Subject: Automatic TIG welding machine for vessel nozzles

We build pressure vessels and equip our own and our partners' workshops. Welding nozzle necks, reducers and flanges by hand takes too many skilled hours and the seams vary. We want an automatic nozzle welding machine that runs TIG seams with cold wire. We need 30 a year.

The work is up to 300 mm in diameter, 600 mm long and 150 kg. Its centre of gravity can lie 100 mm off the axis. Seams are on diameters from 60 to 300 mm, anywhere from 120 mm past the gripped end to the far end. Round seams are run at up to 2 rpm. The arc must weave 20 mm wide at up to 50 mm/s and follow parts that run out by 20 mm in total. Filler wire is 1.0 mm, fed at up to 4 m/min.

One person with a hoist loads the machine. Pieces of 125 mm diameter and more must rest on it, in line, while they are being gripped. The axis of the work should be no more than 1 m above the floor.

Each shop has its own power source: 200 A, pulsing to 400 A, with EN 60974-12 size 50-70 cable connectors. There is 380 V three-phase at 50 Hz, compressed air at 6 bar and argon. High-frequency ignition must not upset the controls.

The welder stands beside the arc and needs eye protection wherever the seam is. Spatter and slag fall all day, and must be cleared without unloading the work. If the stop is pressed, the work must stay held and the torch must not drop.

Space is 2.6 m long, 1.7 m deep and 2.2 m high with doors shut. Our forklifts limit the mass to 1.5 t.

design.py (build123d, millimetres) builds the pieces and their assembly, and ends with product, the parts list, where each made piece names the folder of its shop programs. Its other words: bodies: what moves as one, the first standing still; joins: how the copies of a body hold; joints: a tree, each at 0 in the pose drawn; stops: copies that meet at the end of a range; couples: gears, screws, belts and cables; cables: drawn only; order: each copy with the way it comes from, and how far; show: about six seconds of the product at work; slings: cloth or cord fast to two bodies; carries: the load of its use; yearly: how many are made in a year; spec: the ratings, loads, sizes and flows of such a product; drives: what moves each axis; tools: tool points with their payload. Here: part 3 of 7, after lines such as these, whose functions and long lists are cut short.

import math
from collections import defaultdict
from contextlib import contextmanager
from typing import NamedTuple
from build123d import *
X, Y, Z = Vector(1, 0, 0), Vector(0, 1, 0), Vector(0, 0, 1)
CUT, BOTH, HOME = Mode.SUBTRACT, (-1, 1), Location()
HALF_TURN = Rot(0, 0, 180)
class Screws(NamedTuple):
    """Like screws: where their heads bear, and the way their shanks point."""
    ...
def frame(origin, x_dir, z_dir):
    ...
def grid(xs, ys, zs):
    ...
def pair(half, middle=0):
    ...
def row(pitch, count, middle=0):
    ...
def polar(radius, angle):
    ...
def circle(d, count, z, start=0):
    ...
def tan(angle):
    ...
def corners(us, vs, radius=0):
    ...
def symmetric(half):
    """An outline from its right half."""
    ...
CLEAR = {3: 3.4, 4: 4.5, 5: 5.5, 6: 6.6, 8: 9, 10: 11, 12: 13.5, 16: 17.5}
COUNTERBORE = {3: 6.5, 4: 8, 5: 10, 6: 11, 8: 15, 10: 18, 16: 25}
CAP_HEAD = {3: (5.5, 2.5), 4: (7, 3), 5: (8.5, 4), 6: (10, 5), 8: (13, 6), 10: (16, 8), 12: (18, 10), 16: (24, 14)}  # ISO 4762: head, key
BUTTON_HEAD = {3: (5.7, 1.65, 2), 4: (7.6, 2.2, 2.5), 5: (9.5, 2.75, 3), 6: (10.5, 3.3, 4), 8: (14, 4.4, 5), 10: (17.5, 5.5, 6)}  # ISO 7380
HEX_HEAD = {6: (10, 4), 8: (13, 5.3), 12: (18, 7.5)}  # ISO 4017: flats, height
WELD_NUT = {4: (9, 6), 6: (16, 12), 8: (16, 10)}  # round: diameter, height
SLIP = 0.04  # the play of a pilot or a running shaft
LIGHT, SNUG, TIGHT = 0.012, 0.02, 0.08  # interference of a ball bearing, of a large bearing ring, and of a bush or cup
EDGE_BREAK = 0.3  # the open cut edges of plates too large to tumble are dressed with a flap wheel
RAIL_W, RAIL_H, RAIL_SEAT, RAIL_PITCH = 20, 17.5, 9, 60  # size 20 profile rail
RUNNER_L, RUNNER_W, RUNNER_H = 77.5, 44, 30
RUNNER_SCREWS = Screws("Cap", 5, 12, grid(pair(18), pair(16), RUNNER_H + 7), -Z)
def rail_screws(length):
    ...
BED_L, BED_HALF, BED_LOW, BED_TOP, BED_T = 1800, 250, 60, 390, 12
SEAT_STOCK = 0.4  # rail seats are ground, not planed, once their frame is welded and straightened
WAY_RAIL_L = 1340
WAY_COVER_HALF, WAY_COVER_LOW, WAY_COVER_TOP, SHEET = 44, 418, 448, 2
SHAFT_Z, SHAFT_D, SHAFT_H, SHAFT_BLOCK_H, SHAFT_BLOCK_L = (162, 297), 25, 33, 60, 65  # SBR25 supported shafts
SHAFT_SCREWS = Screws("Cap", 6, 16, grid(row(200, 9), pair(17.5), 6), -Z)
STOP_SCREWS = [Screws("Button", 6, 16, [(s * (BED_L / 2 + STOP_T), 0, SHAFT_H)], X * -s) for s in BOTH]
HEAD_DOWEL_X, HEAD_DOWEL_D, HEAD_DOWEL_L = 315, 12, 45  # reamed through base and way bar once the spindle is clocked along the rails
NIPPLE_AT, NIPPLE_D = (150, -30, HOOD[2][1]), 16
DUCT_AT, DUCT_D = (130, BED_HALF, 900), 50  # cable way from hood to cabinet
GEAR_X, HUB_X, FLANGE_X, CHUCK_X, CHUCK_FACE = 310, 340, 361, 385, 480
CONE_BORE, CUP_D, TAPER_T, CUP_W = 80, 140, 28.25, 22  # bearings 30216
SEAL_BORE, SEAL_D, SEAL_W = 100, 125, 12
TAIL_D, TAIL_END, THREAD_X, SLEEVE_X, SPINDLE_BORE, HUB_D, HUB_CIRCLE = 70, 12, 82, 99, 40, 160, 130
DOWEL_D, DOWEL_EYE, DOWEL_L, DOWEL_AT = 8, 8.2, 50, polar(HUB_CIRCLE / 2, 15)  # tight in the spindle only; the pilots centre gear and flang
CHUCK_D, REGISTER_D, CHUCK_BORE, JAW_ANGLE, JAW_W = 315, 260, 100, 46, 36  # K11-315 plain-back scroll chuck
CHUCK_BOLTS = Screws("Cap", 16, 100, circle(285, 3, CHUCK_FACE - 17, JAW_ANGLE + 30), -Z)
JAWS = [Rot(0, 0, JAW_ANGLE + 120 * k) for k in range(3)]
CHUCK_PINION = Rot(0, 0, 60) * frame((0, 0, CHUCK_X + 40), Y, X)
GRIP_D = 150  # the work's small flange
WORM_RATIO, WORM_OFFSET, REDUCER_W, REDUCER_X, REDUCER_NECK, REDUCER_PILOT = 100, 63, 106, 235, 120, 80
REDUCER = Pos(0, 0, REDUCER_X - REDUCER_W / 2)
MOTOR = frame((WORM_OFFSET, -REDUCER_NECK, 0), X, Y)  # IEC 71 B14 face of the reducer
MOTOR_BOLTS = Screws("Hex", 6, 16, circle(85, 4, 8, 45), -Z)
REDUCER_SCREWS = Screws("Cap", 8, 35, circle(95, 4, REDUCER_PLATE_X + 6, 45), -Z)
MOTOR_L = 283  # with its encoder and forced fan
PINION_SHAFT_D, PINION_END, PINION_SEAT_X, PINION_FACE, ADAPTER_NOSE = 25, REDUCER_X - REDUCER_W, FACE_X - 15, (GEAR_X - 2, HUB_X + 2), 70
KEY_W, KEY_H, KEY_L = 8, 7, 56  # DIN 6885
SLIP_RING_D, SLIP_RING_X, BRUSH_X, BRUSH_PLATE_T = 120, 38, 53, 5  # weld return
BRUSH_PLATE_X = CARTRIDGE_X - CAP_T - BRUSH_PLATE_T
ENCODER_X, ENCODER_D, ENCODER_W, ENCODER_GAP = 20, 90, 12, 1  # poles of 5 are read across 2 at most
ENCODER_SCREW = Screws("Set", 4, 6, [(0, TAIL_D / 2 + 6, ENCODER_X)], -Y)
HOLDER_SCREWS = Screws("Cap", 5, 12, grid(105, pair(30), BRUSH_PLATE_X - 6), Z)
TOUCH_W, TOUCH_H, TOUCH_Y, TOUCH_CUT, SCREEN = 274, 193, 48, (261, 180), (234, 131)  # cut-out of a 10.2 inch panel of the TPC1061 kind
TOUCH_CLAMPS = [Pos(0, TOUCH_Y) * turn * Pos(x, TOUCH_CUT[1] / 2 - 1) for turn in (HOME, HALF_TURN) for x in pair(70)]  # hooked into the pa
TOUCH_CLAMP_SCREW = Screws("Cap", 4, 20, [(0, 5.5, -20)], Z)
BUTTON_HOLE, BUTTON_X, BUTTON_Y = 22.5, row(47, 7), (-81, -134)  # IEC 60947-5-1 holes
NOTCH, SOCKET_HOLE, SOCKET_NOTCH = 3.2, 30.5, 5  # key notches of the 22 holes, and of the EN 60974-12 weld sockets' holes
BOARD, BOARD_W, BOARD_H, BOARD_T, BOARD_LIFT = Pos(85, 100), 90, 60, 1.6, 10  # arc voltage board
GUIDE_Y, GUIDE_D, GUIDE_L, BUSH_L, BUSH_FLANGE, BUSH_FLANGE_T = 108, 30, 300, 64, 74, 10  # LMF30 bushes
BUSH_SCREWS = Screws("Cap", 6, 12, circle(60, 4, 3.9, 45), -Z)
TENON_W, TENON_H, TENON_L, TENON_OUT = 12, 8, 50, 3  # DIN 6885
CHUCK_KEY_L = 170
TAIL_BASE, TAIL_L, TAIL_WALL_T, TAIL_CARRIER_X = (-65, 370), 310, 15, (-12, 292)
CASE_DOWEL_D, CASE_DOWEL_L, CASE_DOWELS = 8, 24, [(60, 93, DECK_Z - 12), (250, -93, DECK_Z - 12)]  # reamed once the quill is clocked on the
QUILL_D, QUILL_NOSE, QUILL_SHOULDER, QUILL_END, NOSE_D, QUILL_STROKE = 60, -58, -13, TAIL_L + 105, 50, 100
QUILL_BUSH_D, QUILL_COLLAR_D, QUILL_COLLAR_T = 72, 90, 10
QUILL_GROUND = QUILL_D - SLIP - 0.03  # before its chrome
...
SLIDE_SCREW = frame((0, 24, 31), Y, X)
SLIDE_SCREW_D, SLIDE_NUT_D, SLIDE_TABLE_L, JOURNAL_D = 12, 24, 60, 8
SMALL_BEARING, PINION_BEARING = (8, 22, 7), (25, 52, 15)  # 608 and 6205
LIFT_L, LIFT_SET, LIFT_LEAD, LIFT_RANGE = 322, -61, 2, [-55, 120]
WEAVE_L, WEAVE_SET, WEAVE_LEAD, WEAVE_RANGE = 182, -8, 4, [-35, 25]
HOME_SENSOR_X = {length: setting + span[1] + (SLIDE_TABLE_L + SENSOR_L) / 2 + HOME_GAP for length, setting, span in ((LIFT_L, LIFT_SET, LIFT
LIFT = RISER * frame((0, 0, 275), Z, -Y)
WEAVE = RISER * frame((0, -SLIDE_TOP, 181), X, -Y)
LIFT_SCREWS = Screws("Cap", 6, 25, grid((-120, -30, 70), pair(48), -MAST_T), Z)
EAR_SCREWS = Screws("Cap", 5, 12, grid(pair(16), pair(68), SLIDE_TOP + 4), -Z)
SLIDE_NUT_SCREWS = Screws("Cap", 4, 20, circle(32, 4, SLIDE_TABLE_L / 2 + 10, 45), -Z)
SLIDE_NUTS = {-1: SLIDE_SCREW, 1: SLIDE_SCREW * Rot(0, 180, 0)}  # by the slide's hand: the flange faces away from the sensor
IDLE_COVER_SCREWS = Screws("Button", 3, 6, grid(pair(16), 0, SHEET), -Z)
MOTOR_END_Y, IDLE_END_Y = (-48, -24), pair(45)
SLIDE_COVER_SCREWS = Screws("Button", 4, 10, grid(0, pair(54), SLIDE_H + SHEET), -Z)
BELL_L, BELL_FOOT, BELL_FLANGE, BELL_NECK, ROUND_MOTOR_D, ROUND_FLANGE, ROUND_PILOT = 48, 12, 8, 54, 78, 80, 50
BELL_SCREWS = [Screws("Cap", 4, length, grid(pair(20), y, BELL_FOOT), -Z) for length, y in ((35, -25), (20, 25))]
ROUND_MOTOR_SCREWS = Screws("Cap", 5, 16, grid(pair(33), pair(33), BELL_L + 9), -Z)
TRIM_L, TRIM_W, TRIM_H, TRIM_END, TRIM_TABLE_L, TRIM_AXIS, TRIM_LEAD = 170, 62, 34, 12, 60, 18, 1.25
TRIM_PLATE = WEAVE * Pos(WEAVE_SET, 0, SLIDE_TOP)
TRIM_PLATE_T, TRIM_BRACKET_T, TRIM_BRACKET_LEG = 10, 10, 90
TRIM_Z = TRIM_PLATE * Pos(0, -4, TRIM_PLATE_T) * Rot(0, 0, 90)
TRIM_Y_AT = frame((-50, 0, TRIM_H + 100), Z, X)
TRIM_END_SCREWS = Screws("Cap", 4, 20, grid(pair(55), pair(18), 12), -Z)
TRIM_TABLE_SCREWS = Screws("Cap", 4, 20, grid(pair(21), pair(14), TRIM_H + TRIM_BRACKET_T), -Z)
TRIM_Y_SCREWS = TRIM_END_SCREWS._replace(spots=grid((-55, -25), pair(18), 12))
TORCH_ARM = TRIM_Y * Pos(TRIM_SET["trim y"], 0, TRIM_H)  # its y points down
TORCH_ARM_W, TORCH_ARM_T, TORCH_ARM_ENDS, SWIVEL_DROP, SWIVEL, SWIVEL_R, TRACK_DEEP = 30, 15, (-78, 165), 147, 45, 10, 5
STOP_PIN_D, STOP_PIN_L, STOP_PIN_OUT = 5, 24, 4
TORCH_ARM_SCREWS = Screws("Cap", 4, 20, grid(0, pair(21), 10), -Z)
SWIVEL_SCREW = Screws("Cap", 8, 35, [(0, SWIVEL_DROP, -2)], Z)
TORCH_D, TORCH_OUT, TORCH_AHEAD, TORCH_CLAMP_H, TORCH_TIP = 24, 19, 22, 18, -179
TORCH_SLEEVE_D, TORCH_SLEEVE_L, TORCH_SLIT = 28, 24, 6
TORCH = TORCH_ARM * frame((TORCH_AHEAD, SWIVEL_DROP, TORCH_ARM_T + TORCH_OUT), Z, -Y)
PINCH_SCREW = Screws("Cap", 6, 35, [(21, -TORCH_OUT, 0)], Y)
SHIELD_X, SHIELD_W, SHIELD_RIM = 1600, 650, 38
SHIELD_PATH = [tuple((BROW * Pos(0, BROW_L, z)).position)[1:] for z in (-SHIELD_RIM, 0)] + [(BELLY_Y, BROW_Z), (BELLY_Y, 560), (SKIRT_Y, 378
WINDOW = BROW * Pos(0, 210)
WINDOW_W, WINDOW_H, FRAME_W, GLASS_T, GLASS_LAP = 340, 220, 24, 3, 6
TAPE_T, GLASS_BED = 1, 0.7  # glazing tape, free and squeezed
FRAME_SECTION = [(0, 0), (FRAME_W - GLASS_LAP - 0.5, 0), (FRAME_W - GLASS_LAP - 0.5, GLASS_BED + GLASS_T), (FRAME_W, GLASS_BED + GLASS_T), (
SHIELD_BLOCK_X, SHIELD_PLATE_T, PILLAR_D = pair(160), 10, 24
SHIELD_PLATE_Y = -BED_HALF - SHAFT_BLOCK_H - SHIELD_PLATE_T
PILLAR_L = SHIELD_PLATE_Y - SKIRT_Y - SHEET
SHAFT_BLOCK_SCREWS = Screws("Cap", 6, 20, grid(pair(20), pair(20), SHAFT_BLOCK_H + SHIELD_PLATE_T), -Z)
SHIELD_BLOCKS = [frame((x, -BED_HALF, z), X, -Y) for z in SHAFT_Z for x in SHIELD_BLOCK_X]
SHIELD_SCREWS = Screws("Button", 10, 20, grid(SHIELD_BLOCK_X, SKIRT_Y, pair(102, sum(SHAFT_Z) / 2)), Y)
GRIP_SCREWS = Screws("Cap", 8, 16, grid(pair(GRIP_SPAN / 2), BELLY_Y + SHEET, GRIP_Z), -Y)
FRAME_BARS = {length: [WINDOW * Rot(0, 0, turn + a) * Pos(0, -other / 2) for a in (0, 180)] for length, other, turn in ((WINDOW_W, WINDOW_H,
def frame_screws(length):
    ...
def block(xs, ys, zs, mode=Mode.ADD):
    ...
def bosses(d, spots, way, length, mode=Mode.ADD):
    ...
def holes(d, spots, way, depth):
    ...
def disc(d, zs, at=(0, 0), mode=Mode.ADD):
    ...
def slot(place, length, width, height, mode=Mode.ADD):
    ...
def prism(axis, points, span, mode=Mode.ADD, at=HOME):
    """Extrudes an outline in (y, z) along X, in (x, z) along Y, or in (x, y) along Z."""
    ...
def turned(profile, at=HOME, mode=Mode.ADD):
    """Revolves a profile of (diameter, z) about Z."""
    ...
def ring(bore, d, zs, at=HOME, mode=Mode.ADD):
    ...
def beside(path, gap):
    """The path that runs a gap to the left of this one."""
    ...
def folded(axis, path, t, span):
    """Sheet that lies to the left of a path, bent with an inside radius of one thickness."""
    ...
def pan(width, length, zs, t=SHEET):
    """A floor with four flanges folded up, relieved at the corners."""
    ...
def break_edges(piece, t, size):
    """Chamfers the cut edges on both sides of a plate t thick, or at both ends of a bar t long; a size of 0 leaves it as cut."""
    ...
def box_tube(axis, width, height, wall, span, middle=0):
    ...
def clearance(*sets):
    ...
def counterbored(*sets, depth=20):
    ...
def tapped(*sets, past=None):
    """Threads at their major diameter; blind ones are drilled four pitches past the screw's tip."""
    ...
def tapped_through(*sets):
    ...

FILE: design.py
def make_quill():
    with BuildPart() as piece:
        d, relief, socket = QUILL_GROUND, QUILL_SHOULDER - ARM_T, MORSE_L + 4  # Morse 4 socket
        turned([(MORSE_D, QUILL_NOSE), (NOSE_D - 2.4, QUILL_NOSE), (NOSE_D, QUILL_NOSE + 1.2), (NOSE_D, relief), (NOSE_D - 2.4, relief), (NOSE_D - 2.4, relief + 4), (NOSE_D, relief + 4),
                (NOSE_D, QUILL_SHOULDER), (d, QUILL_SHOULDER), (d, QUILL_END - 1), (d - 2, QUILL_END), (0, QUILL_END), (0, QUILL_NOSE + socket + 4), (25, QUILL_NOSE + socket + 4),
                (25, QUILL_NOSE + socket), (MORSE_D - MORSE_TAPER * socket, QUILL_NOSE + socket)])
        disc(ROD_D, (QUILL_END - 39, QUILL_END), mode=CUT)  # M16 x 1.5 for the floating joint
        holes(8.5, [(0, QUILL_D / 2, TAIL_L - 60)], -Y, QUILL_D)  # for a tommy bar; it stays between the bushes
    return piece.part


def make_quill_arm():
    with BuildPart() as piece:
        with BuildSketch(Plane.XY.offset(QUILL_SHOULDER - ARM_T)):
            Circle(46)
            with Locations((0, -STAY_DROP / 2)):
                SlotCenterToCenter(STAY_DROP, 40, rotation=90)
            Circle(NOSE_D / 2 + 0.2, mode=CUT)
        extrude(amount=ARM_T)
        clearance(STAY_SCREW)
    return piece.part


def make_stay_rod():
    """Keeps the quill from turning."""
    with BuildPart() as piece:
        disc(STAY_D, (QUILL_SHOULDER, QUILL_SHOULDER + STAY_L))
        tapped(STAY_SCREW.at(Pos(0, STAY_DROP)))
    return piece.part


def make_stay_guide():
    with BuildPart() as piece:
        prism(Z, corners(pair(45), (-224, -84), 16), (-QUILL_COLLAR_T, 0))
        disc(STAY_D + 0.1, (-QUILL_COLLAR_T, 0), (0, -STAY_DROP), CUT)
        clearance(STAY_GUIDE_SCREWS)
    return piece.part


def make_cylinder_tube():
    with BuildPart() as piece:
        mouth, seat, end = TAIL_L + 1, TAIL_L + QUILL_COLLAR_T, CYLINDER_X - CYLINDER_DISC_T + SPACER_SPIGOT
        register, pilot = QUILL_COLLAR_D + SLIP, SPACER_PILOT - SLIP
        turned([(register + 1, mouth), (SPACER_D, mouth), (SPACER_D, end - 4), (pilot, end - 4), (pilot, end - 0.5), (pilot - 1, end),
                (SPACER_BORE, end), (SPACER_BORE, seat), (register, seat), (register, mouth + 0.5)])
    return piece.part


def make_cylinder_disc():
    with BuildPart() as piece:
        ring(45.4, 144, (CYLINDER_X - CYLINDER_DISC_T, CYLINDER_X))
        disc(SPACER_PILOT, pair(SPACER_SPIGOT, CYLINDER_X - CYLINDER_DISC_T), mode=CUT)
        counterbored(CYLINDER_SCREWS, TIE_SCREWS)
    return piece.part


# ---------------------------------------------------------------- made pieces: posts, beam and carriage
def make_post_foot(edge=EDGE_BREAK):
    with BuildPart() as piece:
        prism(Y, [(-100, 130, 5), (100, 130, 5), (100, 425, 5), (-68, 425), (-68, 475), (-100, 475)], (POST_FOOT_Y - PAD_T, POST_FOOT_Y))
        break_edges(piece, PAD_T, edge)
        clearance(POST_FOOT_SCREWS)
    return piece.part


def mitred(length, start, end):
    """Trims a post's tube to its mitres."""
    prism(X, [(y, z + y * tan(angle)) for y, z, angle in ((-POST_W, 0, start), (POST_W, 0, start), (POST_W, length, end), (-POST_W, length, end))], pair(POST_W), Mode.INTERSECT)


def make_post_strut():
    with BuildPart() as piece:
        box_tube(Z, POST_W, POST_W, TUBE_T, (-POST_W, STRUT_L + POST_W))
        mitred(STRUT_L, *STRUT_MITRES)
        tapped(VALVE_BOX_SCREWS.at((BEAM * Pos(POST_X[0], 0) * STRUT).inverse() * VALVE_BOX))
    return piece.part


def make_post():
    with BuildPart() as piece:
        box_tube(Z, POST_W, POST_W, TUBE_T, (-POST_W, POST_L + POST_W))
        mitred(POST_L, *POST_MITRES)
    return piece.part


def make_post_cap():
    with BuildPart() as piece:
        span = (BEAM_LOW - 2 * PAD_T, BEAM_LOW - PAD_T)
        block(pair(PAD_L / 2), pair(BEAM_W / 2), span)
        disc(40, span, mode=CUT)  # vent
        clearance(PAD_SCREWS)
    return piece.part


def make_beam_pad():
    with BuildPart() as piece:
        block(pair(PAD_L / 2), pair(BEAM_W / 2), (BEAM_LOW - PAD_T, BEAM_LOW))
        tapped_through(PAD_SCREWS)
    return piece.part


def make_beam():
    with BuildPart() as piece:
        box_tube(X, BEAM_W, BEAM_W, TUBE_T, BEAM_X, BEAM_LOW + BEAM_W / 2)
        holes(42, [(PULLEY_X + 4, 0, BEAM_TOP)], -Z, TUBE_T)  # belt way
        holes(20, [BEAM_GLAND], -Y, TUBE_T)
        for seat in FEED_SEATS:
            prism(Z, seat, (BEAM_TOP - FEED_SEAT_DEEP, BEAM_TOP), CUT)
        clearance(FIXED_SCREWS.at(FEED), FLOATING_SCREWS.at(FEED))
        tapped(TRAY_SCREWS, *[SENSOR_SCREWS.at(p) for p in LIMITS + BUFFERS])
        holes(8, FEED_BRACKET_SCREWS.at(FEED_MOTOR).spots, -Y, 2 * TUBE_T)  # wide, to tension the belt
        holes(8, LIMIT_LEADS, -Z, BEAM_W)  # the lower ones drain the tube
    return piece.part


def make_rail_bar():
    with BuildPart() as piece:
        block(BEAM_X, pair((BAR_H + SEAT_STOCK) / 2), (BEAM_TOP, BEAM_TOP + BAR_H))
        tapped(rail_screws(BEAM_RAIL_L).at(BEAM_RAIL), *[BEAM_END_SCREWS.at(Pos(0, BAR_Y) * p) for p in BEAM_ENDS])
    return piece.part


def make_seat_pad():
    """Inside the beam, under a ball screw support"""
    with BuildPart() as piece:
        block(pair(15), pair(40), (BEAM_TOP - TUBE_T - SEAT_PAD_T, BEAM_TOP - TUBE_T))
        tapped_through(FIXED_SCREWS.at(SEAT_PADS[0].inverse() * FEED))
    return piece.part


def make_beam_end_lug():
    with BuildPart() as piece:
        block((0, END_LUG_L), pair(END_LUG_W / 2), pair(END_LUG_W / 2))
        holes(END_LUG_SCREWS.d, [(0, 0, 0)], X, END_LUG_L)
    return piece.part


def make_beam_end(edge=EDGE_BREAK):
    with BuildPart() as piece:
        prism(X, symmetric([(BEAM_W / 2, BEAM_LOW, 9), (BEAM_W / 2, BEAM_TOP), (BELLOWS_HALF, BEAM_TOP), (BELLOWS_HALF, BELLOWS_TOP, 3)]), (-BEAM_END_T, 0))
        break_edges(piece, BEAM_END_T, edge)
        clearance(BEAM_END_SCREWS, END_LUG_SCREWS, BELLOWS_SCREWS)
    return piece.part


def make_feed_motor_bracket():
    with BuildPart() as piece:
        wall = BEAM_W / 2 - TUBE_T
        folded(Y, [(wall, -50), (wall, FEED_BRACKET_T), (-34, FEED_BRACKET_T)], FEED_BRACKET_T, pair(34))
        disc(38.4, (0, FEED_BRACKET_T), mode=CUT)  # NEMA 23 pilot
        tapped(NEMA_SCREWS, FEED_BRACKET_SCREWS)
    return piece.part


def make_nut_block():
    with BuildPart() as piece:
        block(pair(NUT_BLOCK_W / 2), (-24, CARRIAGE_Z - FEED.position.Z), pair(NUT_BLOCK_L / 2))
        disc(FEED_NUT_D, pair(NUT_BLOCK_L / 2), mode=CUT)
        tapped(FEED_NUT_SCREWS, NUT_BLOCK_SCREWS.at(FEED.inverse()))
    return piece.part


def tie_slots(xs, ys, span):
    for x, y, _ in grid(xs, ys, 0):
        prism(Z, corners(pair(5, x), pair(2.5, y), 1), span, CUT)


def make_carriage_plate():
    with BuildPart() as piece:
        block(pair(CARRIAGE_L / 2), pair(CARRIAGE_HALF), (CARRIAGE_Z - CARRIAGE_SEAT_DEEP, CARRIAGE_TOP))
        prism(Z, CARRIAGE_SEAT, (CARRIAGE_Z - CARRIAGE_SEAT_DEEP, CARRIAGE_Z), CUT)
        counterbored(NUT_BLOCK_SCREWS, *[RUNNER_SCREWS.at(p) for p in CARRIAGE_RUNNERS])
        tapped_through(RISER_SCREWS.at(CARRIAGE.inverse() * RISER), JUNCTION_SCREWS.at(JUNCTION), CARRIAGE_TOP_SCREWS)
    return piece.part


def make_carriage_apron():
    with BuildPart() as piece:
        block(pair(CARRIAGE_L / 2), (CARRIAGE_HALF, CARRIAGE_HALF + APRON_T), (BEAM_TOP - 2, CARRIAGE_TOP))
    return piece.part


def make_cable_arm():
    """Carries the energy chain's moving end."""
    with BuildPart() as piece:
        (left, right), root, tip = CABLE_ARM_X, CARRIAGE_HALF + APRON_T, TRAY_Y[1]
        prism(Z, [(left, root), (right, root), (right, tip, 8), (left, tip, 8)], (CABLE_ARM_Z - CABLE_ARM_T, CABLE_ARM_Z))
        clearance(CHAIN_SCREWS.at(CHAIN_MOVING))
    return piece.part


def make_carriage_end():
    with BuildPart() as piece:
        edge = CARRIAGE_HALF + APRON_T
        prism(X, symmetric([(70, CARRIAGE_Z - 3, 4), (70, BELLOWS_LOW), (edge, BELLOWS_LOW), (edge, CARRIAGE_TOP)]), (-CARRIAGE_END_T, 0))
        clearance(BELLOWS_SCREWS)
    return piece.part

def make_bellows_frame():
    with BuildPart() as piece:
        prism(X, arch(0, PLEAT + CLOTH), (0, BELLOWS_FRAME))
        tapped(BELLOWS_SCREWS)
    return piece.part


def make_cable_tray(edge=EDGE_BREAK):
    with BuildPart() as piece:
        folded(X, [(TRAY_Y[0], TRAY_Z[1]), (TRAY_Y[0], TRAY_Z[0]), (TRAY_Y[1], TRAY_Z[0]), (TRAY_Y[1], TRAY_Z[1])], SHEET, TRAY_X)
        holes(13, TRAY_SCREWS.spots, Y, TRAY_Y[1])  # for the driver
        tie_slots((600, 950), row(24, 4, CHAIN_Y), pair(SHEET, TRAY_Z[0]))
        break_edges(piece, SHEET, edge)
        clearance(TRAY_SCREWS, CHAIN_SCREWS.at(CHAIN_FIXED))
    return piece.part


def make_valve_box(edge=EDGE_BREAK):
    with BuildPart() as piece:
        pan(VALVE_BOX_W, VALVE_BOX_H, (0, VALVE_BOX_DEEP))
        break_edges(piece, SHEET, edge)
        clearance(VALVE_BOX_SCREWS, *VALVE_LID_SCREWS)
        holes(CLEAR[4], [p for s in VALVE_SCREWS for p in s.spots], -Z, 20)
        holes(DUCT_D, [HOSE_HOLE], -X, SHEET)
        holes(BUTTON_HOLE, [p.position for p in HOSE_GLANDS], -X, SHEET)
    return piece.part


def make_valve_plate():
    with BuildPart() as piece:
        prism(Z, corners(pair(VALVE_BOX_W / 2 - 8), pair(VALVE_BOX_H / 2 - 8), 10), (SHEET, SHEET + VALVE_PLATE_T))
        clearance(VALVE_BOX_SCREWS)
        tapped(*VALVE_SCREWS)
    return piece.part


def make_valve_box_lid():
    with BuildPart() as piece:
        pan(VALVE_BOX_W - 2 * SHEET - LID_PLAY, VALVE_BOX_H - 2 * SHEET - LID_PLAY, (0, 22))
        clearance(*[s.at(VALVE_LID.inverse()) for s in VALVE_LID_SCREWS])
    return piece.part


# ---------------------------------------------------------------- made pieces: riser, slides and torch holder
def make_riser_base(edge=EDGE_BREAK):
    with BuildPart() as piece:
        prism(Z, [(-104, 0), (148, 0), (148, 95), (104, 95), (104, RISER_L), (-RISER_HALF, RISER_L), (-RISER_HALF, 175), (-104, 158)], (0, RISER_BASE_T))
        break_edges(piece, RISER_BASE_T, edge)
        prism(Z, corners(pair(60), (40, RISER_L - 40), 20), (0, RISER_BASE_T), CUT)
        clearance(RISER_SCREWS)
        holes(HANGER_D, [HANGER.position], Z, RISER_BASE_T)
    return piece.part


def make_riser(edge=EDGE_BREAK):
    with BuildPart() as piece:
        folded(Y, symmetric([(RISER_HALF, RISER_BASE_T), (RISER_HALF, RISER_H)]), RISER_T, (0, RISER_L))
        break_edges(piece, RISER_T, edge)
        clearance(MAST_SCREWS)
    return piece.part


def make_mast_pad():
    with BuildPart() as piece:
        block(pair(66), (22, 94), (RISER_H - RISER_T - MAST_PAD_T, RISER_H - RISER_T))
        tapped(MAST_SCREWS)
    return piece.part


def make_riser_front():
    with BuildPart() as piece:
        prism(Y, corners(pair(RISER_HALF), (2, RISER_H), 2), (-RISER_T, 0))
        tapped(RISER_FRONT_SCREW)
    return piece.part


def make_feeder_column():
    with BuildPart() as piece:
        box_tube(Z, COLUMN_W, COLUMN_DEEP, COLUMN_T, (RISER_H, COLUMN_TOP), COLUMN_Y)
        tapped(STAND_SCREWS)
    return piece.part


def make_feeder_cheek(edge=EDGE_BREAK):
    with BuildPart() as piece:
        block(pair(CHEEK_T / 2), (STAND_Y + 12, RISER_L), (RISER_H, STAND_TOP - STAND_T))
        break_edges(piece, CHEEK_T, edge)
    return piece.part


def make_feeder_stand(edge=EDGE_BREAK):
    with BuildPart() as piece:
        half = FEEDER_W / 2 - 2
        folded(X, [(STAND_Y + 280, STAND_TOP), (STAND_Y, STAND_TOP), (STAND_Y, STAND_LOW)], STAND_T, pair(half))
        prism(Y, symmetric([(half + 44, STAND_LOW), (half, STAND_TOP - 3 * STAND_T)]), (STAND_Y, STAND_Y + STAND_T))
        break_edges(piece, STAND_T, edge)
        clearance(STAND_SCREWS, FEEDER_SCREWS.at(FEEDER))
    return piece.part


def make_mast():
    with BuildPart() as piece:
        prism(Y, symmetric([(77, RISER_H), (77, RISER_H + 10), (SLIDE_HALF, RISER_H + 40), (SLIDE_HALF, MAST_H, 5)]), (0, MAST_T))
        clearance(LIFT_SCREWS.at(RISER.inverse() * LIFT))
    return piece.part


def make_mast_foot():
    with BuildPart() as piece:
        block(pair(70), (MAST_T, MAST_FOOT_L), (RISER_H, RISER_H + MAST_FOOT_T))
        clearance(MAST_SCREWS)
    return piece.part


def make_mast_rib():
    with BuildPart() as piece:
        low = RISER_H + MAST_FOOT_T
        prism(X, [(MAST_T, low), (MAST_FOOT_L - 8, low), (MAST_FOOT_L - 8, low + 20), (MAST_T + 12, MAST_H - 30), (MAST_T, MAST_H - 30)], pair(5))
    return piece.part


def make_cable_hanger():
    with BuildPart() as piece:
        with BuildLine(Plane.XZ):
            Line((0, 0), (0, HANGER_H))
            JernArc((0, HANGER_H), (0, 1), HANGER_R, -HANGER_BEND)
            PolarLine((HANGER_ELBOW.position.X, HANGER_ELBOW.position.Z), HANGER_ARM, 90 - HANGER_BEND)
        with BuildSketch():
            Circle(HANGER_D / 2)
        sweep()
        holes(HANGER_HOLE, [(HANGER_ELBOW * Pos(0, -HANGER_D, HANGER_ARM - HANGER_EYE)).position], Y, 2 * HANGER_D)
    return piece.part


def end_screws(length, end, ys, hand):
    return Screws("Cap", 5, 20, grid(end * (length / 2 + SLIDE_END_T), [hand * y for y in ys], SLIDE_FLOOR / 2), X * -end)


def slide_places(length, hand):
    """How a slide's shared pieces are turned, and where its bell and its home sensor sit; hand is the side of the screw."""
    turn = HOME if hand > 0 else HALF_TURN
    return turn, frame((turn * SLIDE_SCREW).position + X * (length / 2 + SLIDE_END_T), Y, X), Pos(HOME_SENSOR_X[length], hand * SLIDE_SCREW.position.Y, SLIDE_FLOOR)


def slide_base(length, hand):
    turn, bell, sensor = slide_places(length, hand)
    prism(X, symmetric([(SLIDE_HALF, 0), (SLIDE_HALF, 36), (SLIDE_HALF - 5, 36), (SLIDE_HALF - 5, SLIDE_FLOOR)]), pair(length / 2))
    tapped_through(rail_screws(length - 4).at(turn * SLIDE_RAIL), SENSOR_SCREWS.at(sensor))
    tapped(end_screws(length, 1, MOTOR_END_Y, hand), end_screws(length, -1, IDLE_END_Y, hand), BELL_SCREWS[0].at(bell))


def slide_cover(length):
    prism(Z, corners(pair(length / 2 + SLIDE_END_T), pair(SLIDE_HALF), 2), (SLIDE_H, SLIDE_H + SHEET))
    clearance(*[SLIDE_COVER_SCREWS.at(Pos(x, 0)) for x in pair((length + SLIDE_END_T) / 2)])


def make_lift_base():
    with BuildPart() as piece:
        slide_base(LIFT_L, -1)
        tapped(LIFT_SCREWS)
    return piece.part


def make_weave_base():
    with BuildPart() as piece:
        slide_base(WEAVE_L, 1)
        counterbored(EAR_SCREWS.at(WEAVE.inverse() * LIFT * Pos(LIFT_SET, 0)))
    return piece.part


def make_lift_cover(edge=EDGE_BREAK):
    with BuildPart() as piece:
        slide_cover(LIFT_L)
        break_edges(piece, SHEET, edge)
    return piece.part


def make_weave_cover():
    with BuildPart() as piece:
        slide_cover(WEAVE_L)
    return piece.part


def make_slide_motor_end():
    with BuildPart() as piece:
        block(pair(SLIDE_END_T / 2), pair(SLIDE_HALF), (0, SLIDE_H))
        ring(0, 18, pair(SLIDE_END_T), SLIDE_SCREW, CUT)
        bell = SLIDE_SCREW * Pos(0, 0, SLIDE_END_T / 2)
        clearance(end_screws(-SLIDE_END_T, 1, MOTOR_END_Y, 1), BELL_SCREWS[0].at(bell))
        tapped_through(BELL_SCREWS[1].at(bell))
        tapped(SLIDE_COVER_SCREWS)
    return piece.part


def make_slide_idle_end():
    with BuildPart() as piece:
        block(pair(SLIDE_END_T / 2), pair(SLIDE_HALF), (0, SLIDE_H))
        ring(0, SMALL_BEARING[1] - LIGHT, pair(SLIDE_END_T), SLIDE_SCREW, CUT)
        clearance(end_screws(-SLIDE_END_T, 1, IDLE_END_Y, 1))
        tapped_through(IDLE_COVER_SCREWS.at(SLIDE_SCREW * Pos(0, 0, SLIDE_END_T / 2)))
        tapped(SLIDE_COVER_SCREWS)
    return piece.part


def make_idle_bearing_cover():
    with BuildPart() as piece:
        prism(Z, corners(pair(21), pair(15), 4), (0, SHEET))
        clearance(IDLE_COVER_SCREWS)
    return piece.part


def make_slide_table():
    """Its ears reach out round the cover."""
    with BuildPart() as piece:
        seat, ear = SLIDE_FLOOR + RUNNER_H, SLIDE_HALF + 2
        prism(X, [*symmetric([(ear + 12, seat), (ear + 12, SLIDE_TOP), (ear, SLIDE_TOP), (ear, seat + 13)]), (2, seat), (2, 14), (46, 14), (46, seat)], pair(SLIDE_TABLE_L / 2))
        ring(0, SLIDE_NUT_D, pair(SLIDE_TABLE_L), SLIDE_SCREW, CUT)
        counterbored(RUNNER_SCREWS.at(SLIDE_RAIL))
        tapped(EAR_SCREWS, *[SLIDE_NUT_SCREWS.at(p) for p in SLIDE_NUTS.values()])
    return piece.part


def make_motor_bell():
    with BuildPart() as piece:
        neck, (_, seat, width) = BELL_L - BELL_FLANGE, SMALL_BEARING
        prism(Z, corners(pair(36), pair(30), 6), (0, BELL_FOOT))
        disc(BELL_NECK, (BELL_FOOT, neck))
        prism(Z, corners(pair(ROUND_FLANGE / 2), pair(ROUND_FLANGE / 2), 6), (neck, BELL_L))
        turned([(0, 0), (seat + 1, 0), (seat, 0.5), (seat, 2 * width), (18, 2 * width), (18, 2 * width + 3), (34, 2 * width + 3), (34, BELL_L - 3), (ROUND_PILOT, BELL_L - 3), (ROUND_PILOT, BELL_L), (0, BELL_L)], mode=CUT)
        clearance(*BELL_SCREWS)
        holes(COUNTERBORE[4], [(x, y, neck) for s in BELL_SCREWS for x, y, _ in s.spots], Z, BELL_FLANGE)  # screws and key pass here
        holes(9, [(0, -BELL_NECK / 2, 25)], Y, BELL_NECK / 2)  # key hole for the coupling
        tapped(ROUND_MOTOR_SCREWS)
    return piece.part


def make_trim_plate():
    with BuildPart() as piece:
        prism(Z, corners(pair(45), pair(75), 2), (0, TRIM_PLATE_T))
        counterbored(EAR_SCREWS.at(Pos(0, 0, -SLIDE_TOP)))
        tapped_through(TRIM_END_SCREWS.at(TRIM_PLATE.inverse() * TRIM_Z))
    return piece.part


def make_trim_bracket():
    with BuildPart() as piece:
        leg, t = TRIM_BRACKET_LEG, TRIM_BRACKET_T
        prism(Y, [(0, 0), (leg, 0), (leg, t), (t, t), (t, leg), (0, leg)], pair(TRIM_W / 2), at=Pos(TRIM_Y_AT.position.X - t, 0, TRIM_H))
        clearance(TRIM_TABLE_SCREWS)
        tapped_through(TRIM_Y_SCREWS.at(TRIM_Y_AT))
    return piece.part


def make_torch_arm():
    with BuildPart() as piece:
        block(pair(TORCH_ARM_W / 2), TORCH_ARM_ENDS, (0, TORCH_ARM_T))
        counterbored(TORCH_ARM_SCREWS)
        clearance(SWIVEL_SCREW)
        with BuildSketch(Plane.XY.offset(TORCH_ARM_T)):  # the swivel's stop pin runs here
            with BuildLine(mode=Mode.PRIVATE):
                track = CenterArc((0, SWIVEL_DROP), SWIVEL_R, 180 - SWIVEL + 1, 2 * SWIVEL - 2)
            SlotArc(track, STOP_PIN_D + 0.4)
        extrude(amount=-TRACK_DEEP, mode=CUT)
    return piece.part


def make_torch_clamp():
    with BuildPart() as piece:
        span = pair(TORCH_CLAMP_H / 2)
        prism(Z, corners((-TORCH_OUT, 29), (-TORCH_OUT, TORCH_AHEAD + 17), 2), span)
        disc(TORCH_SLEEVE_D, span, mode=CUT)
        block((0, 30), pair(TORCH_SLIT / 2), span, CUT)
        holes(CLEAR[6], PINCH_SCREW.spots, Y, TORCH_OUT)
        tapped(PINCH_SCREW, SWIVEL_SCREW.at(TORCH.inverse() * TORCH_ARM))
        holes(STOP_PIN_D, [(-TORCH_OUT, TORCH_AHEAD + SWIVEL_R, 0)], X, STOP_PIN_L - STOP_PIN_OUT)
    return piece.part


def make_torch_sleeve():
    """Insulates the torch from its clamp."""
    with BuildPart() as piece:
        ring(TORCH_D, TORCH_SLEEVE_D, pair(TORCH_SLEEVE_L / 2))
        block((0, TORCH_SLEEVE_D), pair(TORCH_SLIT / 4), pair(TORCH_SLEEVE_L), CUT)
    return piece.part


# ---------------------------------------------------------------- made pieces: shield
def make_shield_skin(edge=EDGE_BREAK):
    with BuildPart() as piece:
        folded(X, SHIELD_PATH, SHEET, pair(SHIELD_W / 2 - SHEET))
        prism(Z, corners(pair(WINDOW_W / 2 - FRAME_W), pair(WINDOW_H / 2 - FRAME_W), 3), (-2 * SHEET, SHEET), CUT, WINDOW)
        break_edges(piece, SHEET, edge)
        clearance(SHIELD_SCREWS, GRIP_SCREWS, *[frame_screws(length).at(p) for length, places in FRAME_BARS.items() for p in places])
    return piece.part


def make_shield_cheek(edge=EDGE_BREAK):
    with BuildPart() as piece:
        face = SHIELD_PATH[1:-1]
        prism(X, [(*p, 2 * SHEET) for p in face] + beside(face, SHIELD_RIM)[::-1], pair(SHEET / 2))
        break_edges(piece, SHEET, edge)
    return piece.part


def make_shield_plate(edge=EDGE_BREAK):
    with BuildPart() as piece:
        middle, span = sum(SHAFT_Z) / 2, (SHIELD_PLATE_Y, SHIELD_PLATE_Y + SHIELD_PLATE_T)
        prism(Y, corners(pair(195), pair(122, middle), 10), span)
        prism(Y, corners(pair(110), pair(70, middle), 20), span, CUT)
        break_edges(piece, SHIELD_PLATE_T, edge)
        clearance(*[SHAFT_BLOCK_SCREWS.at(p) for p in SHIELD_BLOCKS])
    return piece.part


def make_shield_pillar():
    with BuildPart() as piece:
        disc(PILLAR_D, (0, PILLAR_L))
        disc(SHIELD_SCREWS.d, (0, 25), mode=CUT)
    return piece.part


def frame_bar(length):
    prism(X, FRAME_SECTION, pair(length / 2))
    prism(Z, symmetric([(length / 2, 0), (length / 2 - 30, 30)]), (0, 15), Mode.INTERSECT)
    tapped(frame_screws(length))


def make_window_rail():
    with BuildPart() as piece:
        frame_bar(WINDOW_W)
    return piece.part


def make_window_stile():
    with BuildPart() as piece:
        frame_bar(WINDOW_H)
    return piece.part


# ---------------------------------------------------------------- bought pieces: fasteners
def socket_hole(key, top, depth):
    prism(Z, [polar(key / math.sqrt(3), 60 * k) for k in range(6)], (top - depth, top + 1), CUT)


def hexagon(flats, span):
    prism(Z, [polar(flats / math.sqrt(3), 60 * k) for k in range(6)], span)


def make_screw(kind, d, length):
    tip = min(0.12 * d, 0.6)
    shank = [(0, -length), (d - 2 * tip, -length), (d, tip - length)]
    with BuildPart() as piece:
        if kind == "Cap":
            head, key = CAP_HEAD[d]
            turned([*shank, (d, 0), (head, 0), (head, 0.9 * d), (head - 0.2 * d, d), (0, d)])
            socket_hole(key, d, 0.55 * d)
        elif kind == "Button":
            head, high, key = BUTTON_HEAD[d]
            turned([*shank, (d, 0), (head, 0), (head, 0.15 * high), (0.85 * head, 0.55 * high), (0.5 * head, high), (0, high)])
            socket_hole(key, high, 0.6 * high)
        elif kind == "Sunk":
            turned([*shank, (d, -0.62 * d), (2.24 * d, 0), (0, 0)])
            socket_hole(BUTTON_HEAD[d][2], 0, 0.44 * d)
        elif kind == "Set":
            turned([*shank, (d, 0), (0, 0)])
            socket_hole(d / 2, 0, 0.45 * d)
        else:
            turned([*shank, (d, 0), (0, 0)])
            hexagon(HEX_HEAD[d][0], (0, HEX_HEAD[d][1]))
    return piece.part


def make_washer_m10():
    with BuildPart() as piece:
        ring(10.5, 20, (0, 2))
    return piece.part


def make_washer_m12():
    with BuildPart() as piece:
        ring(13, 24, (0, 2.5))
    return piece.part


def make_heavy_washer():
    with BuildPart() as piece:
        ring(6.4, 17, (0, 3))
    return piece.part


def make_spring_washer():
    with BuildPart() as piece:
        ring(8.4, 18, (0, 2))
    return piece.part


def make_toothed_washer():
    with BuildPart() as piece:
        ring(6.4, 11, (0, 1))
    return piece.part


def make_earth_lug():
    with BuildPart() as piece:
        disc(12, (1, 2))
        block(pair(3), (0, 10), (1, 2))
        block(pair(3), (9, 20), (1, 7))
        disc(6.4, (1, 2), mode=CUT)
    return piece.part


def make_weld_nut_m4():
    with BuildPart() as piece:
        ring(4, WELD_NUT[4][0], (0, WELD_NUT[4][1]))
    return piece.part


def make_weld_nut_m8():
    with BuildPart() as piece:
        ring(8, WELD_NUT[8][0], (0, WELD_NUT[8][1]))
    return piece.part


def make_earth_nut():
    with BuildPart() as piece:
        ring(6, WELD_NUT[6][0], (0, WELD_NUT[6][1]))
    return piece.part


def make_levelling_foot():
    with BuildPart() as piece:
        turned([(0, 0), (50, 0), (50, 4), (20, 7), (0, 7)])
        hexagon(18, (7, 12))
        disc(12, (12, 55))
    return piece.part


def make_nut_m12():
    with BuildPart() as piece:
        hexagon(18, (0, 10.8))
        disc(12, (0, 10.8), mode=CUT)
    return piece.part


def make_nut_m5():
    with BuildPart() as piece:
        hexagon(8, (0, 4.7))
        disc(5, (0, 4.7), mode=CUT)
    return piece.part


def make_journal_nut():
    with BuildPart() as piece:
        hexagon(13, (0, 6.5))
        disc(JOURNAL_D, (0, 6.5), mode=CUT)
    return piece.part


def make_drive_dowel():
    with BuildPart() as piece:
        disc(DOWEL_D, (0, DOWEL_L))
    return piece.part


def make_headstock_dowel():
    with BuildPart() as piece:
        disc(HEAD_DOWEL_D, (0, HEAD_DOWEL_L))
    return piece.part


def make_case_dowel():
    with BuildPart() as piece:
        disc(CASE_DOWEL_D, (0, CASE_DOWEL_L))
    return piece.part


def make_swivel_pin():
    with BuildPart() as piece:
        disc(STOP_PIN_D, (0, STOP_PIN_L))  # without the ridges that make it tight
    return piece.part


def make_pinion_key():
    with BuildPart() as piece:
        slot(HOME, KEY_L, KEY_W, KEY_H)
    return piece.part


def make_head_key():
    with BuildPart() as piece:
        slot(HOME, TENON_L, TENON_W, TENON_H)
    return piece.part


def make_board_pillar():
    with BuildPart() as piece:
        hexagon(5.5, (0, BOARD_LIFT))
        disc(3, (-5, 0))
        disc(3, (3, BOARD_LIFT), mode=CUT)
    return piece.part


# ---------------------------------------------------------------- bought pieces: guides
def rail_section(play=0):
    w, waist = RAIL_W / 2 + play, 7.3 + play
    return symmetric([(w, -play), (w, 8), (waist, 10), (waist, 12), (w, 14), (w, RAIL_H + play)])


def profile_rail(length):
    prism(X, rail_section(), pair(length / 2))
    counterbored(rail_screws(length))


def runner():
    block(pair(25.25), pair(RUNNER_W / 2), (4.6, RUNNER_H))
    block(pair(RUNNER_L / 2), pair(RUNNER_W / 2 - 0.7), (4.6, RUNNER_H - 1.3))
    prism(X, rail_section(0.05), pair(RUNNER_L), CUT)
    tapped(RUNNER_SCREWS, past=1)


def make_way_rail():
    with BuildPart() as piece:
        profile_rail(WAY_RAIL_L)
    return piece.part


def make_way_runner():
    with BuildPart() as piece:
        runner()
    return piece.part


def make_beam_rail():
    with BuildPart() as piece:
        profile_rail(BEAM_RAIL_L)
    return piece.part


def make_beam_runner():
    with BuildPart() as piece:
        runner()
    return piece.part


def make_lift_rail():
    with BuildPart() as piece:
        profile_rail(LIFT_L - 4)
    return piece.part


def make_lift_runner():
    with BuildPart() as piece:
        runner()
    return piece.part


def make_weave_rail():
    with BuildPart() as piece:
        profile_rail(WEAVE_L - 4)
    return piece.part


def make_weave_runner():
    with BuildPart() as piece:
        runner()
    return piece.part


def make_shield_rail():
    with BuildPart() as piece:
        prism(X, symmetric([(27.5, 0), (27.5, 6), (10, 6), (4, 19), (4, SHAFT_H)]), pair(BED_L / 2))
        bosses(SHAFT_D, [(-BED_L / 2, 0, SHAFT_H)], X, BED_L)
        clearance(SHAFT_SCREWS)
        tapped(*STOP_SCREWS, past=1)
    return piece.part


def make_shield_runner():
    with BuildPart() as piece:
        prism(X, symmetric([(7, SHAFT_H), (10, 14), (30, 14), (30, SHAFT_BLOCK_H)]), pair(SHAFT_BLOCK_L / 2))
        holes(SHAFT_D + 0.06, [(-SHAFT_BLOCK_L / 2, 0, SHAFT_H)], X, SHAFT_BLOCK_L)
        tapped(SHAFT_BLOCK_SCREWS, past=1)
    return piece.part


def make_ball_bush():
    with BuildPart() as piece:
        turned([(GUIDE_D + 0.06, 0), (BUSH_FLANGE, 0), (BUSH_FLANGE, BUSH_FLANGE_T), (45, BUSH_FLANGE_T), (45, BUSH_L), (GUIDE_D + 0.06, BUSH_L)])
        counterbored(BUSH_SCREWS)
    return piece.part


def bearing_ring(size, inner):
    bore, d, width = size
    split = bore + 0.32 * (d - bore)
    ring(*((bore, split) if inner else (split + 0.1, d)), (0, width))


def make_screw_bearing_inner():
    with BuildPart() as piece:
        bearing_ring(SMALL_BEARING, True)
    return piece.part


def make_screw_bearing_outer():
    with BuildPart() as piece:
        bearing_ring(SMALL_BEARING, False)
    return piece.part


def make_pinion_bearing_inner():
    with BuildPart() as piece:
        bearing_ring(PINION_BEARING, True)
    return piece.part


def make_pinion_bearing_outer():
    with BuildPart() as piece:
        bearing_ring(PINION_BEARING, False)
    return piece.part


# ---------------------------------------------------------------- bought pieces: spindle drive and chuck
def make_bearing_cup():
    with BuildPart() as piece:
        turned([(116.4, 0), (CUP_D, 0, 2), (CUP_D, CUP_W), (129, CUP_W)])
    return piece.part


def make_bearing_cone():
    with BuildPart() as piece:
        turned([(CONE_BORE, 2.25), (117.6, 2.25), (128.9, CUP_W), (128.9, 24), (104, 25), (104, TAPER_T), (CONE_BORE, TAPER_T, 2.5)])
    return piece.part


def make_spindle_seal():
    with BuildPart() as piece:
        turned([(SEAL_BORE, 3), (108, 3), (108, 9), (119, 9), (119, 0), (SEAL_D - 1, 0), (SEAL_D, 1), (SEAL_D, SEAL_W), (104, SEAL_W), (SEAL_BORE, 5)])
    return piece.part


def slotted_nut(bore, d, span):
    turned([(bore, span[0]), (d - 4, span[0]), (d, span[0] + 2), (d, span[1]), (bore, span[1])])
    with Locations((0, 0, sum(span) / 2)), PolarLocations(d / 2, 4, 45):
        Box(7, 7, span[1] - span[0], mode=CUT)


def make_spindle_nut():
    with BuildPart() as piece:
        slotted_nut(CONE_BORE, 105, (SLEEVE_X - 15, SLEEVE_X))
    return piece.part


def make_reducer_case():
    with BuildPart() as piece:
        prism(Z, corners((-72, 60), pair(72), 20), pair(REDUCER_W / 2 - 8))
        disc(112, pair(REDUCER_W / 2))
        disc(REDUCER_PILOT - SLIP, (0, REDUCER_W / 2 + 3))
        turned([(70, 0), (105, 0), (105, 8), (58, 8), (58, REDUCER_NECK + 66), (0, REDUCER_NECK + 66), (0, REDUCER_NECK + 60.1), (25.1, REDUCER_NECK + 60.1), (25.1, 3), (70, 3)], MOTOR)
        ring(0, 25.1, (3, REDUCER_NECK + 60.1), MOTOR, CUT)
        disc(102, pair(15.1), mode=CUT)
        disc(40.1, pair(REDUCER_W), mode=CUT)
        clearance(MOTOR_BOLTS.at(MOTOR))
        tapped(REDUCER_SCREWS.at(REDUCER.inverse()), past=1)
    return piece.part


def make_reducer_wheel():
    with BuildPart() as piece:
        disc(40, pair(REDUCER_W / 2))
        disc(100, pair(15))
        disc(PINION_SHAFT_D + SLIP, pair(REDUCER_W), mode=CUT)
        block((0, PINION_SHAFT_D / 2 + 3.3), pair(KEY_W / 2), pair(REDUCER_W), CUT)
    return piece.part


def make_reducer_worm():
    with BuildPart() as piece:
        disc(25, (3, REDUCER_NECK + 60))
        disc(14 + SLIP, (0, 33), mode=CUT)
        block((0, 9.3), pair(2.5), (0, 33), CUT)
    return piece.part


def make_spindle_motor():
    with BuildPart() as piece:
        turned([(14.1, 2.5), (70 - SLIP, 2.5), (70 - SLIP, 0), (105, 0), (105, -14), (118, -22), (118, -150), (138, -150), (138, -MOTOR_L, 12), (0, -MOTOR_L), (0, -150.1), (14.1, -150.1)])
        disc(62.6, (-120.1, -49.9), mode=CUT)
        with Locations((0, 0, -88)), PolarLocations(62, 20):
            Box(12, 3, 124)  # cooling fins
        block((-112, -50), pair(47), (-118, -24))  # terminal box
        tapped(MOTOR_BOLTS, past=1)
    return piece.part


def make_spindle_motor_shaft():
    with BuildPart() as piece:
        disc(14, (-150, 30))
        disc(62, (-120, -50))  # cage rotor
        block((0, 9), pair(2.5), (6, 26))
    return piece.part


def make_brush_holder():
    with BuildPart() as piece:
        block((SLIP_RING_D / 2 + 3, 122), pair(20), (BRUSH_X - 16, BRUSH_X + 16))
        block((92, 118), pair(14), (BRUSH_X + 16, BRUSH_PLATE_X))
        block((92, 118), pair(38), (BRUSH_PLATE_X - 6, BRUSH_PLATE_X))
        block((0, 118), pair(16.1), pair(12.6, BRUSH_X), CUT)
        clearance(HOLDER_SCREWS)
    return piece.part

def make_return_brush():
    with BuildPart() as piece:
        block((50, 100), pair(16), pair(12.5, BRUSH_X))
        bosses(18, [(100, 0, BRUSH_X)], X, 18)  # its pressure spring
        disc(SLIP_RING_D, pair(20, BRUSH_X), mode=CUT)
    return piece.part


def make_encoder_ring():
    with BuildPart() as piece:
        ring(TAIL_D + SLIP, ENCODER_D, pair(ENCODER_W / 2, ENCODER_X))
        holes(ENCODER_SCREW.d, [(0, 0, ENCODER_X)], Y, 50)
    return piece.part


def make_encoder_head():
    with BuildPart() as piece:
        block((ENCODER_D / 2 + ENCODER_GAP, 114), pair(12), pair(7, ENCODER_X))
        block((100, 114), pair(12), (ENCODER_X, BRUSH_PLATE_X))
        block((96, 114), pair(38), (BRUSH_PLATE_X - 6, BRUSH_PLATE_X))
        clearance(HOLDER_SCREWS)
    return piece.part


def jaw_section(top, play=0):
    half, low = JAW_W / 2 + play, CHUCK_FACE - 36 - play
    return symmetric([(half, low), (half, CHUCK_FACE - 24 + play), (half - 6, CHUCK_FACE - 24 + play), (half - 6, CHUCK_FACE - 12 - play), (half, CHUCK_FACE - 12 - play), (half, top)])


def make_chuck_body():
    with BuildPart() as piece:
        turned([(CHUCK_BORE, CHUCK_X + 6), (REGISTER_D, CHUCK_X + 6), (REGISTER_D, CHUCK_X + 1), (REGISTER_D + 2, CHUCK_X), (CHUCK_D, CHUCK_X), (CHUCK_D, CHUCK_FACE - 2), (CHUCK_D - 4, CHUCK_FACE), (CHUCK_BORE, CHUCK_FACE)])
        ring(130, 256, (CHUCK_X + 20, CHUCK_FACE - 36), mode=CUT)
        for turn in JAWS:
            prism(X, jaw_section(CHUCK_FACE, 0.05), (30, CHUCK_D), CUT, turn)
            ring(0, 36, (100, CHUCK_D), turn * CHUCK_PINION, CUT)
        counterbored(CHUCK_BOLTS)
    return piece.part


def make_chuck_scroll():
    with BuildPart() as piece:
        ring(130, 255.9, (CHUCK_X + 48, CHUCK_FACE - 36))
    return piece.part


def make_chuck_pinion():
    with BuildPart() as piece:
        turned([(0, 90), (12, 90), (16, 129), (36, 129), (36, CHUCK_D / 2 - 2), (0, CHUCK_D / 2 - 2)])
        ring(27, 31, (CHUCK_D / 2 - 4, CHUCK_D), mode=CUT)
        block(pair(7), pair(7), (CHUCK_D / 2 - 20, CHUCK_D), CUT)
    return piece.part


def make_chuck_jaw():
    with BuildPart() as piece:
        grip = GRIP_D / 2
        prism(X, jaw_section(CHUCK_FACE + 57), (grip, grip + 112))
        for step, high in ((0, 57), (38, 37), (76, 17)):
            if step:
                block((grip + step, CHUCK_D), pair(JAW_W), (CHUCK_FACE + high, CHUCK_FACE + 60), CUT)
            for z in row(6, 3, CHUCK_FACE + high + 10) if step else row(6, 5, CHUCK_FACE + 40):
                block(pair(1.5, grip + step), pair(JAW_W), pair(1, z), CUT)  # serrations
    return piece.part


def make_chuck_key():
    """Seated, its bar turns 27 clear of the face plate's corners."""
    with BuildPart() as piece:
        bosses(24, [(0, 20, 0)], -Y, CHUCK_KEY_L)
        block(pair(7), (-CHUCK_KEY_L, 20 - CHUCK_KEY_L), pair(7))
        bosses(12, [(-140, 0, 0)], X, 280)
    return piece.part


def make_nozzle():
    with BuildPart() as piece:
        face = CHUCK_FACE
        turned([(50, face), (GRIP_D, face), (GRIP_D, face + 20), (74, face + 20), (61, face + 60), (61, face + 66), (64, face + 74), (60, face + 82), (60, face + 96, 30), (112, face + 136, 30),
                (112, face + 160), (116, face + 173), (112, face + 186), (112, face + 252), (116, face + 264), (113, face + 276), (134, face + 314), (220, face + 314, 2), (220, face + 336, 2),
                (158, face + 336), (158, face + 339), (102, face + 339), (102, face + 140), (50, face + 100)])
        holes(18, circle(180, 8, face + 314, 22.5), Z, 22)
    return piece.part


def make_grease_nipple():
    with BuildPart() as piece:
        turned([(0, -12), (NIPPLE_D, -12), (NIPPLE_D, 0), (22, 0), (22, 4), (12, 8), (0, 8)])
    return piece.part


def make_grease_union():
    with BuildPart() as piece:
        hexagon(10, (0, 14))
        disc(6, (-7, 0))
        disc(2, (-7, 14), mode=CUT)
    return piece.part


def make_nipple_nut():
    with BuildPart() as piece:
        hexagon(22, (0, 5))
        disc(NIPPLE_D, (0, 5), mode=CUT)
    return piece.part


# ---------------------------------------------------------------- bought pieces: controls
def clamp_hook(place=HOME, mode=Mode.ADD):
    prism(Z, corners(pair(5), (-4, 0)), (-16, -12), mode, place)


def make_touch_panel():
    with BuildPart() as piece:
        prism(Z, corners(pair(TOUCH_W / 2), pair(TOUCH_H / 2, TOUCH_Y), 4), (SHEET, SHEET + 5))
        chamfer(piece.edges().group_by(Axis.Z)[-1], 2)
        prism(X, [(TOUCH_Y + y, z) for y, z in symmetric([(TOUCH_H / 2, SHEET), (TOUCH_H / 2, SHEET + 6), (TOUCH_H / 2 - 2, SHEET + 8)])], pair(TOUCH_W / 2 - 9))
        prism(Z, corners(pair(SCREEN[0] / 2 + 6), pair(SCREEN[1] / 2 + 13, TOUCH_Y), 3), (SHEET + 7, SHEET + 8), CUT)
        block(pair(TOUCH_CUT[0] / 2 - 1), pair(TOUCH_CUT[1] / 2 - 1, TOUCH_Y), (-34, SHEET))
        block(pair(SCREEN[0] / 2 + 0.5), pair(SCREEN[1] / 2 + 0.5, TOUCH_Y), (SHEET + 4 - GLASS_BED, SHEET + 6), CUT)
        block(pair(SCREEN[0] / 2 - 2), pair(SCREEN[1] / 2 - 2, TOUCH_Y), (SHEET + 4, SHEET + 7), CUT)
        for place in TOUCH_CLAMPS:
            clamp_hook(place, CUT)
    return piece.part


def make_panel_clamp():
    with BuildPart() as piece:
        block(pair(7), (0, 10), (-16, -8))
        clamp_hook()
        tapped(TOUCH_CLAMP_SCREW)
    return piece.part


def make_touch_screen():
    with BuildPart() as piece:
        block(pair(SCREEN[0] / 2), pair(SCREEN[1] / 2, TOUCH_Y), (SHEET + 4, SHEET + 6))
    return piece.part


def make_screen_gasket():
    with BuildPart() as piece:
        for inset, mode in ((0, Mode.ADD), (5, CUT)):
            block(pair(SCREEN[0] / 2 - inset), pair(SCREEN[1] / 2 - inset, TOUCH_Y), (SHEET + 4 - GLASS_BED, SHEET + 4 - GLASS_BED + TAPE_T), mode)
    return piece.part


def panel_head(profile):
    """What shows of a part for a 22 mm hole, on its threaded neck."""
    turned([(0, -14), (22, -14), (22, 0), *profile])


def key_rib(hole=BUTTON_HOLE, notch=NOTCH):
    block(pair(notch / 2 - 0.1), (hole / 2 - 1, (hole + notch) / 2 - 0.2), (0.2 - SHEET, 0))


def control(profile):
    """A button, switch or lamp with its contacts and terminals behind the neck."""
    panel_head(profile)
    key_rib()
    disc(20, (-48, -14))


def make_green_button():
    with BuildPart() as piece:
        control([(29.5, 0), (29.5, 9), (27, 11), (23, 11), (23, 9.5), (0, 9.5)])
    return piece.part


def make_yellow_button():
    with BuildPart() as piece:
        control([(29.5, 0), (29.5, 9), (27, 11), (23, 11), (23, 9.5), (0, 9.5)])
    return piece.part


def make_red_lamp():
    with BuildPart() as piece:
        control([(29, 0), (29, 13, 5), (0, 13)])
    return piece.part


def make_start_button():
    with BuildPart() as piece:
        control([(29.5, 0), (29.5, 14), (40, 14), (40, 24, 4), (0, 26)])
    return piece.part


def make_stop_button():
    with BuildPart() as piece:
        control([(29.5, 0), (29.5, 14), (40, 14), (40, 24, 4), (0, 26)])
    return piece.part


def make_selector():
    with BuildPart() as piece:
        control([(29.5, 0), (29.5, 9), (27, 11), (0, 11)])
        prism(Z, corners(pair(3), pair(13), 2), (11, 24))
    return piece.part


def make_blanking_plug():
    with BuildPart() as piece:
        panel_head([(29.5, 0), (29.5, 2), (24, 4), (0, 4)])
    return piece.part


def make_isolator():
    with BuildPart() as piece:
        panel_head([(64, 0), (64, 12), (44, 16), (0, 16)])
        key_rib()
        prism(Z, corners(pair(6), pair(26), 4), (16, 36))
    return piece.part
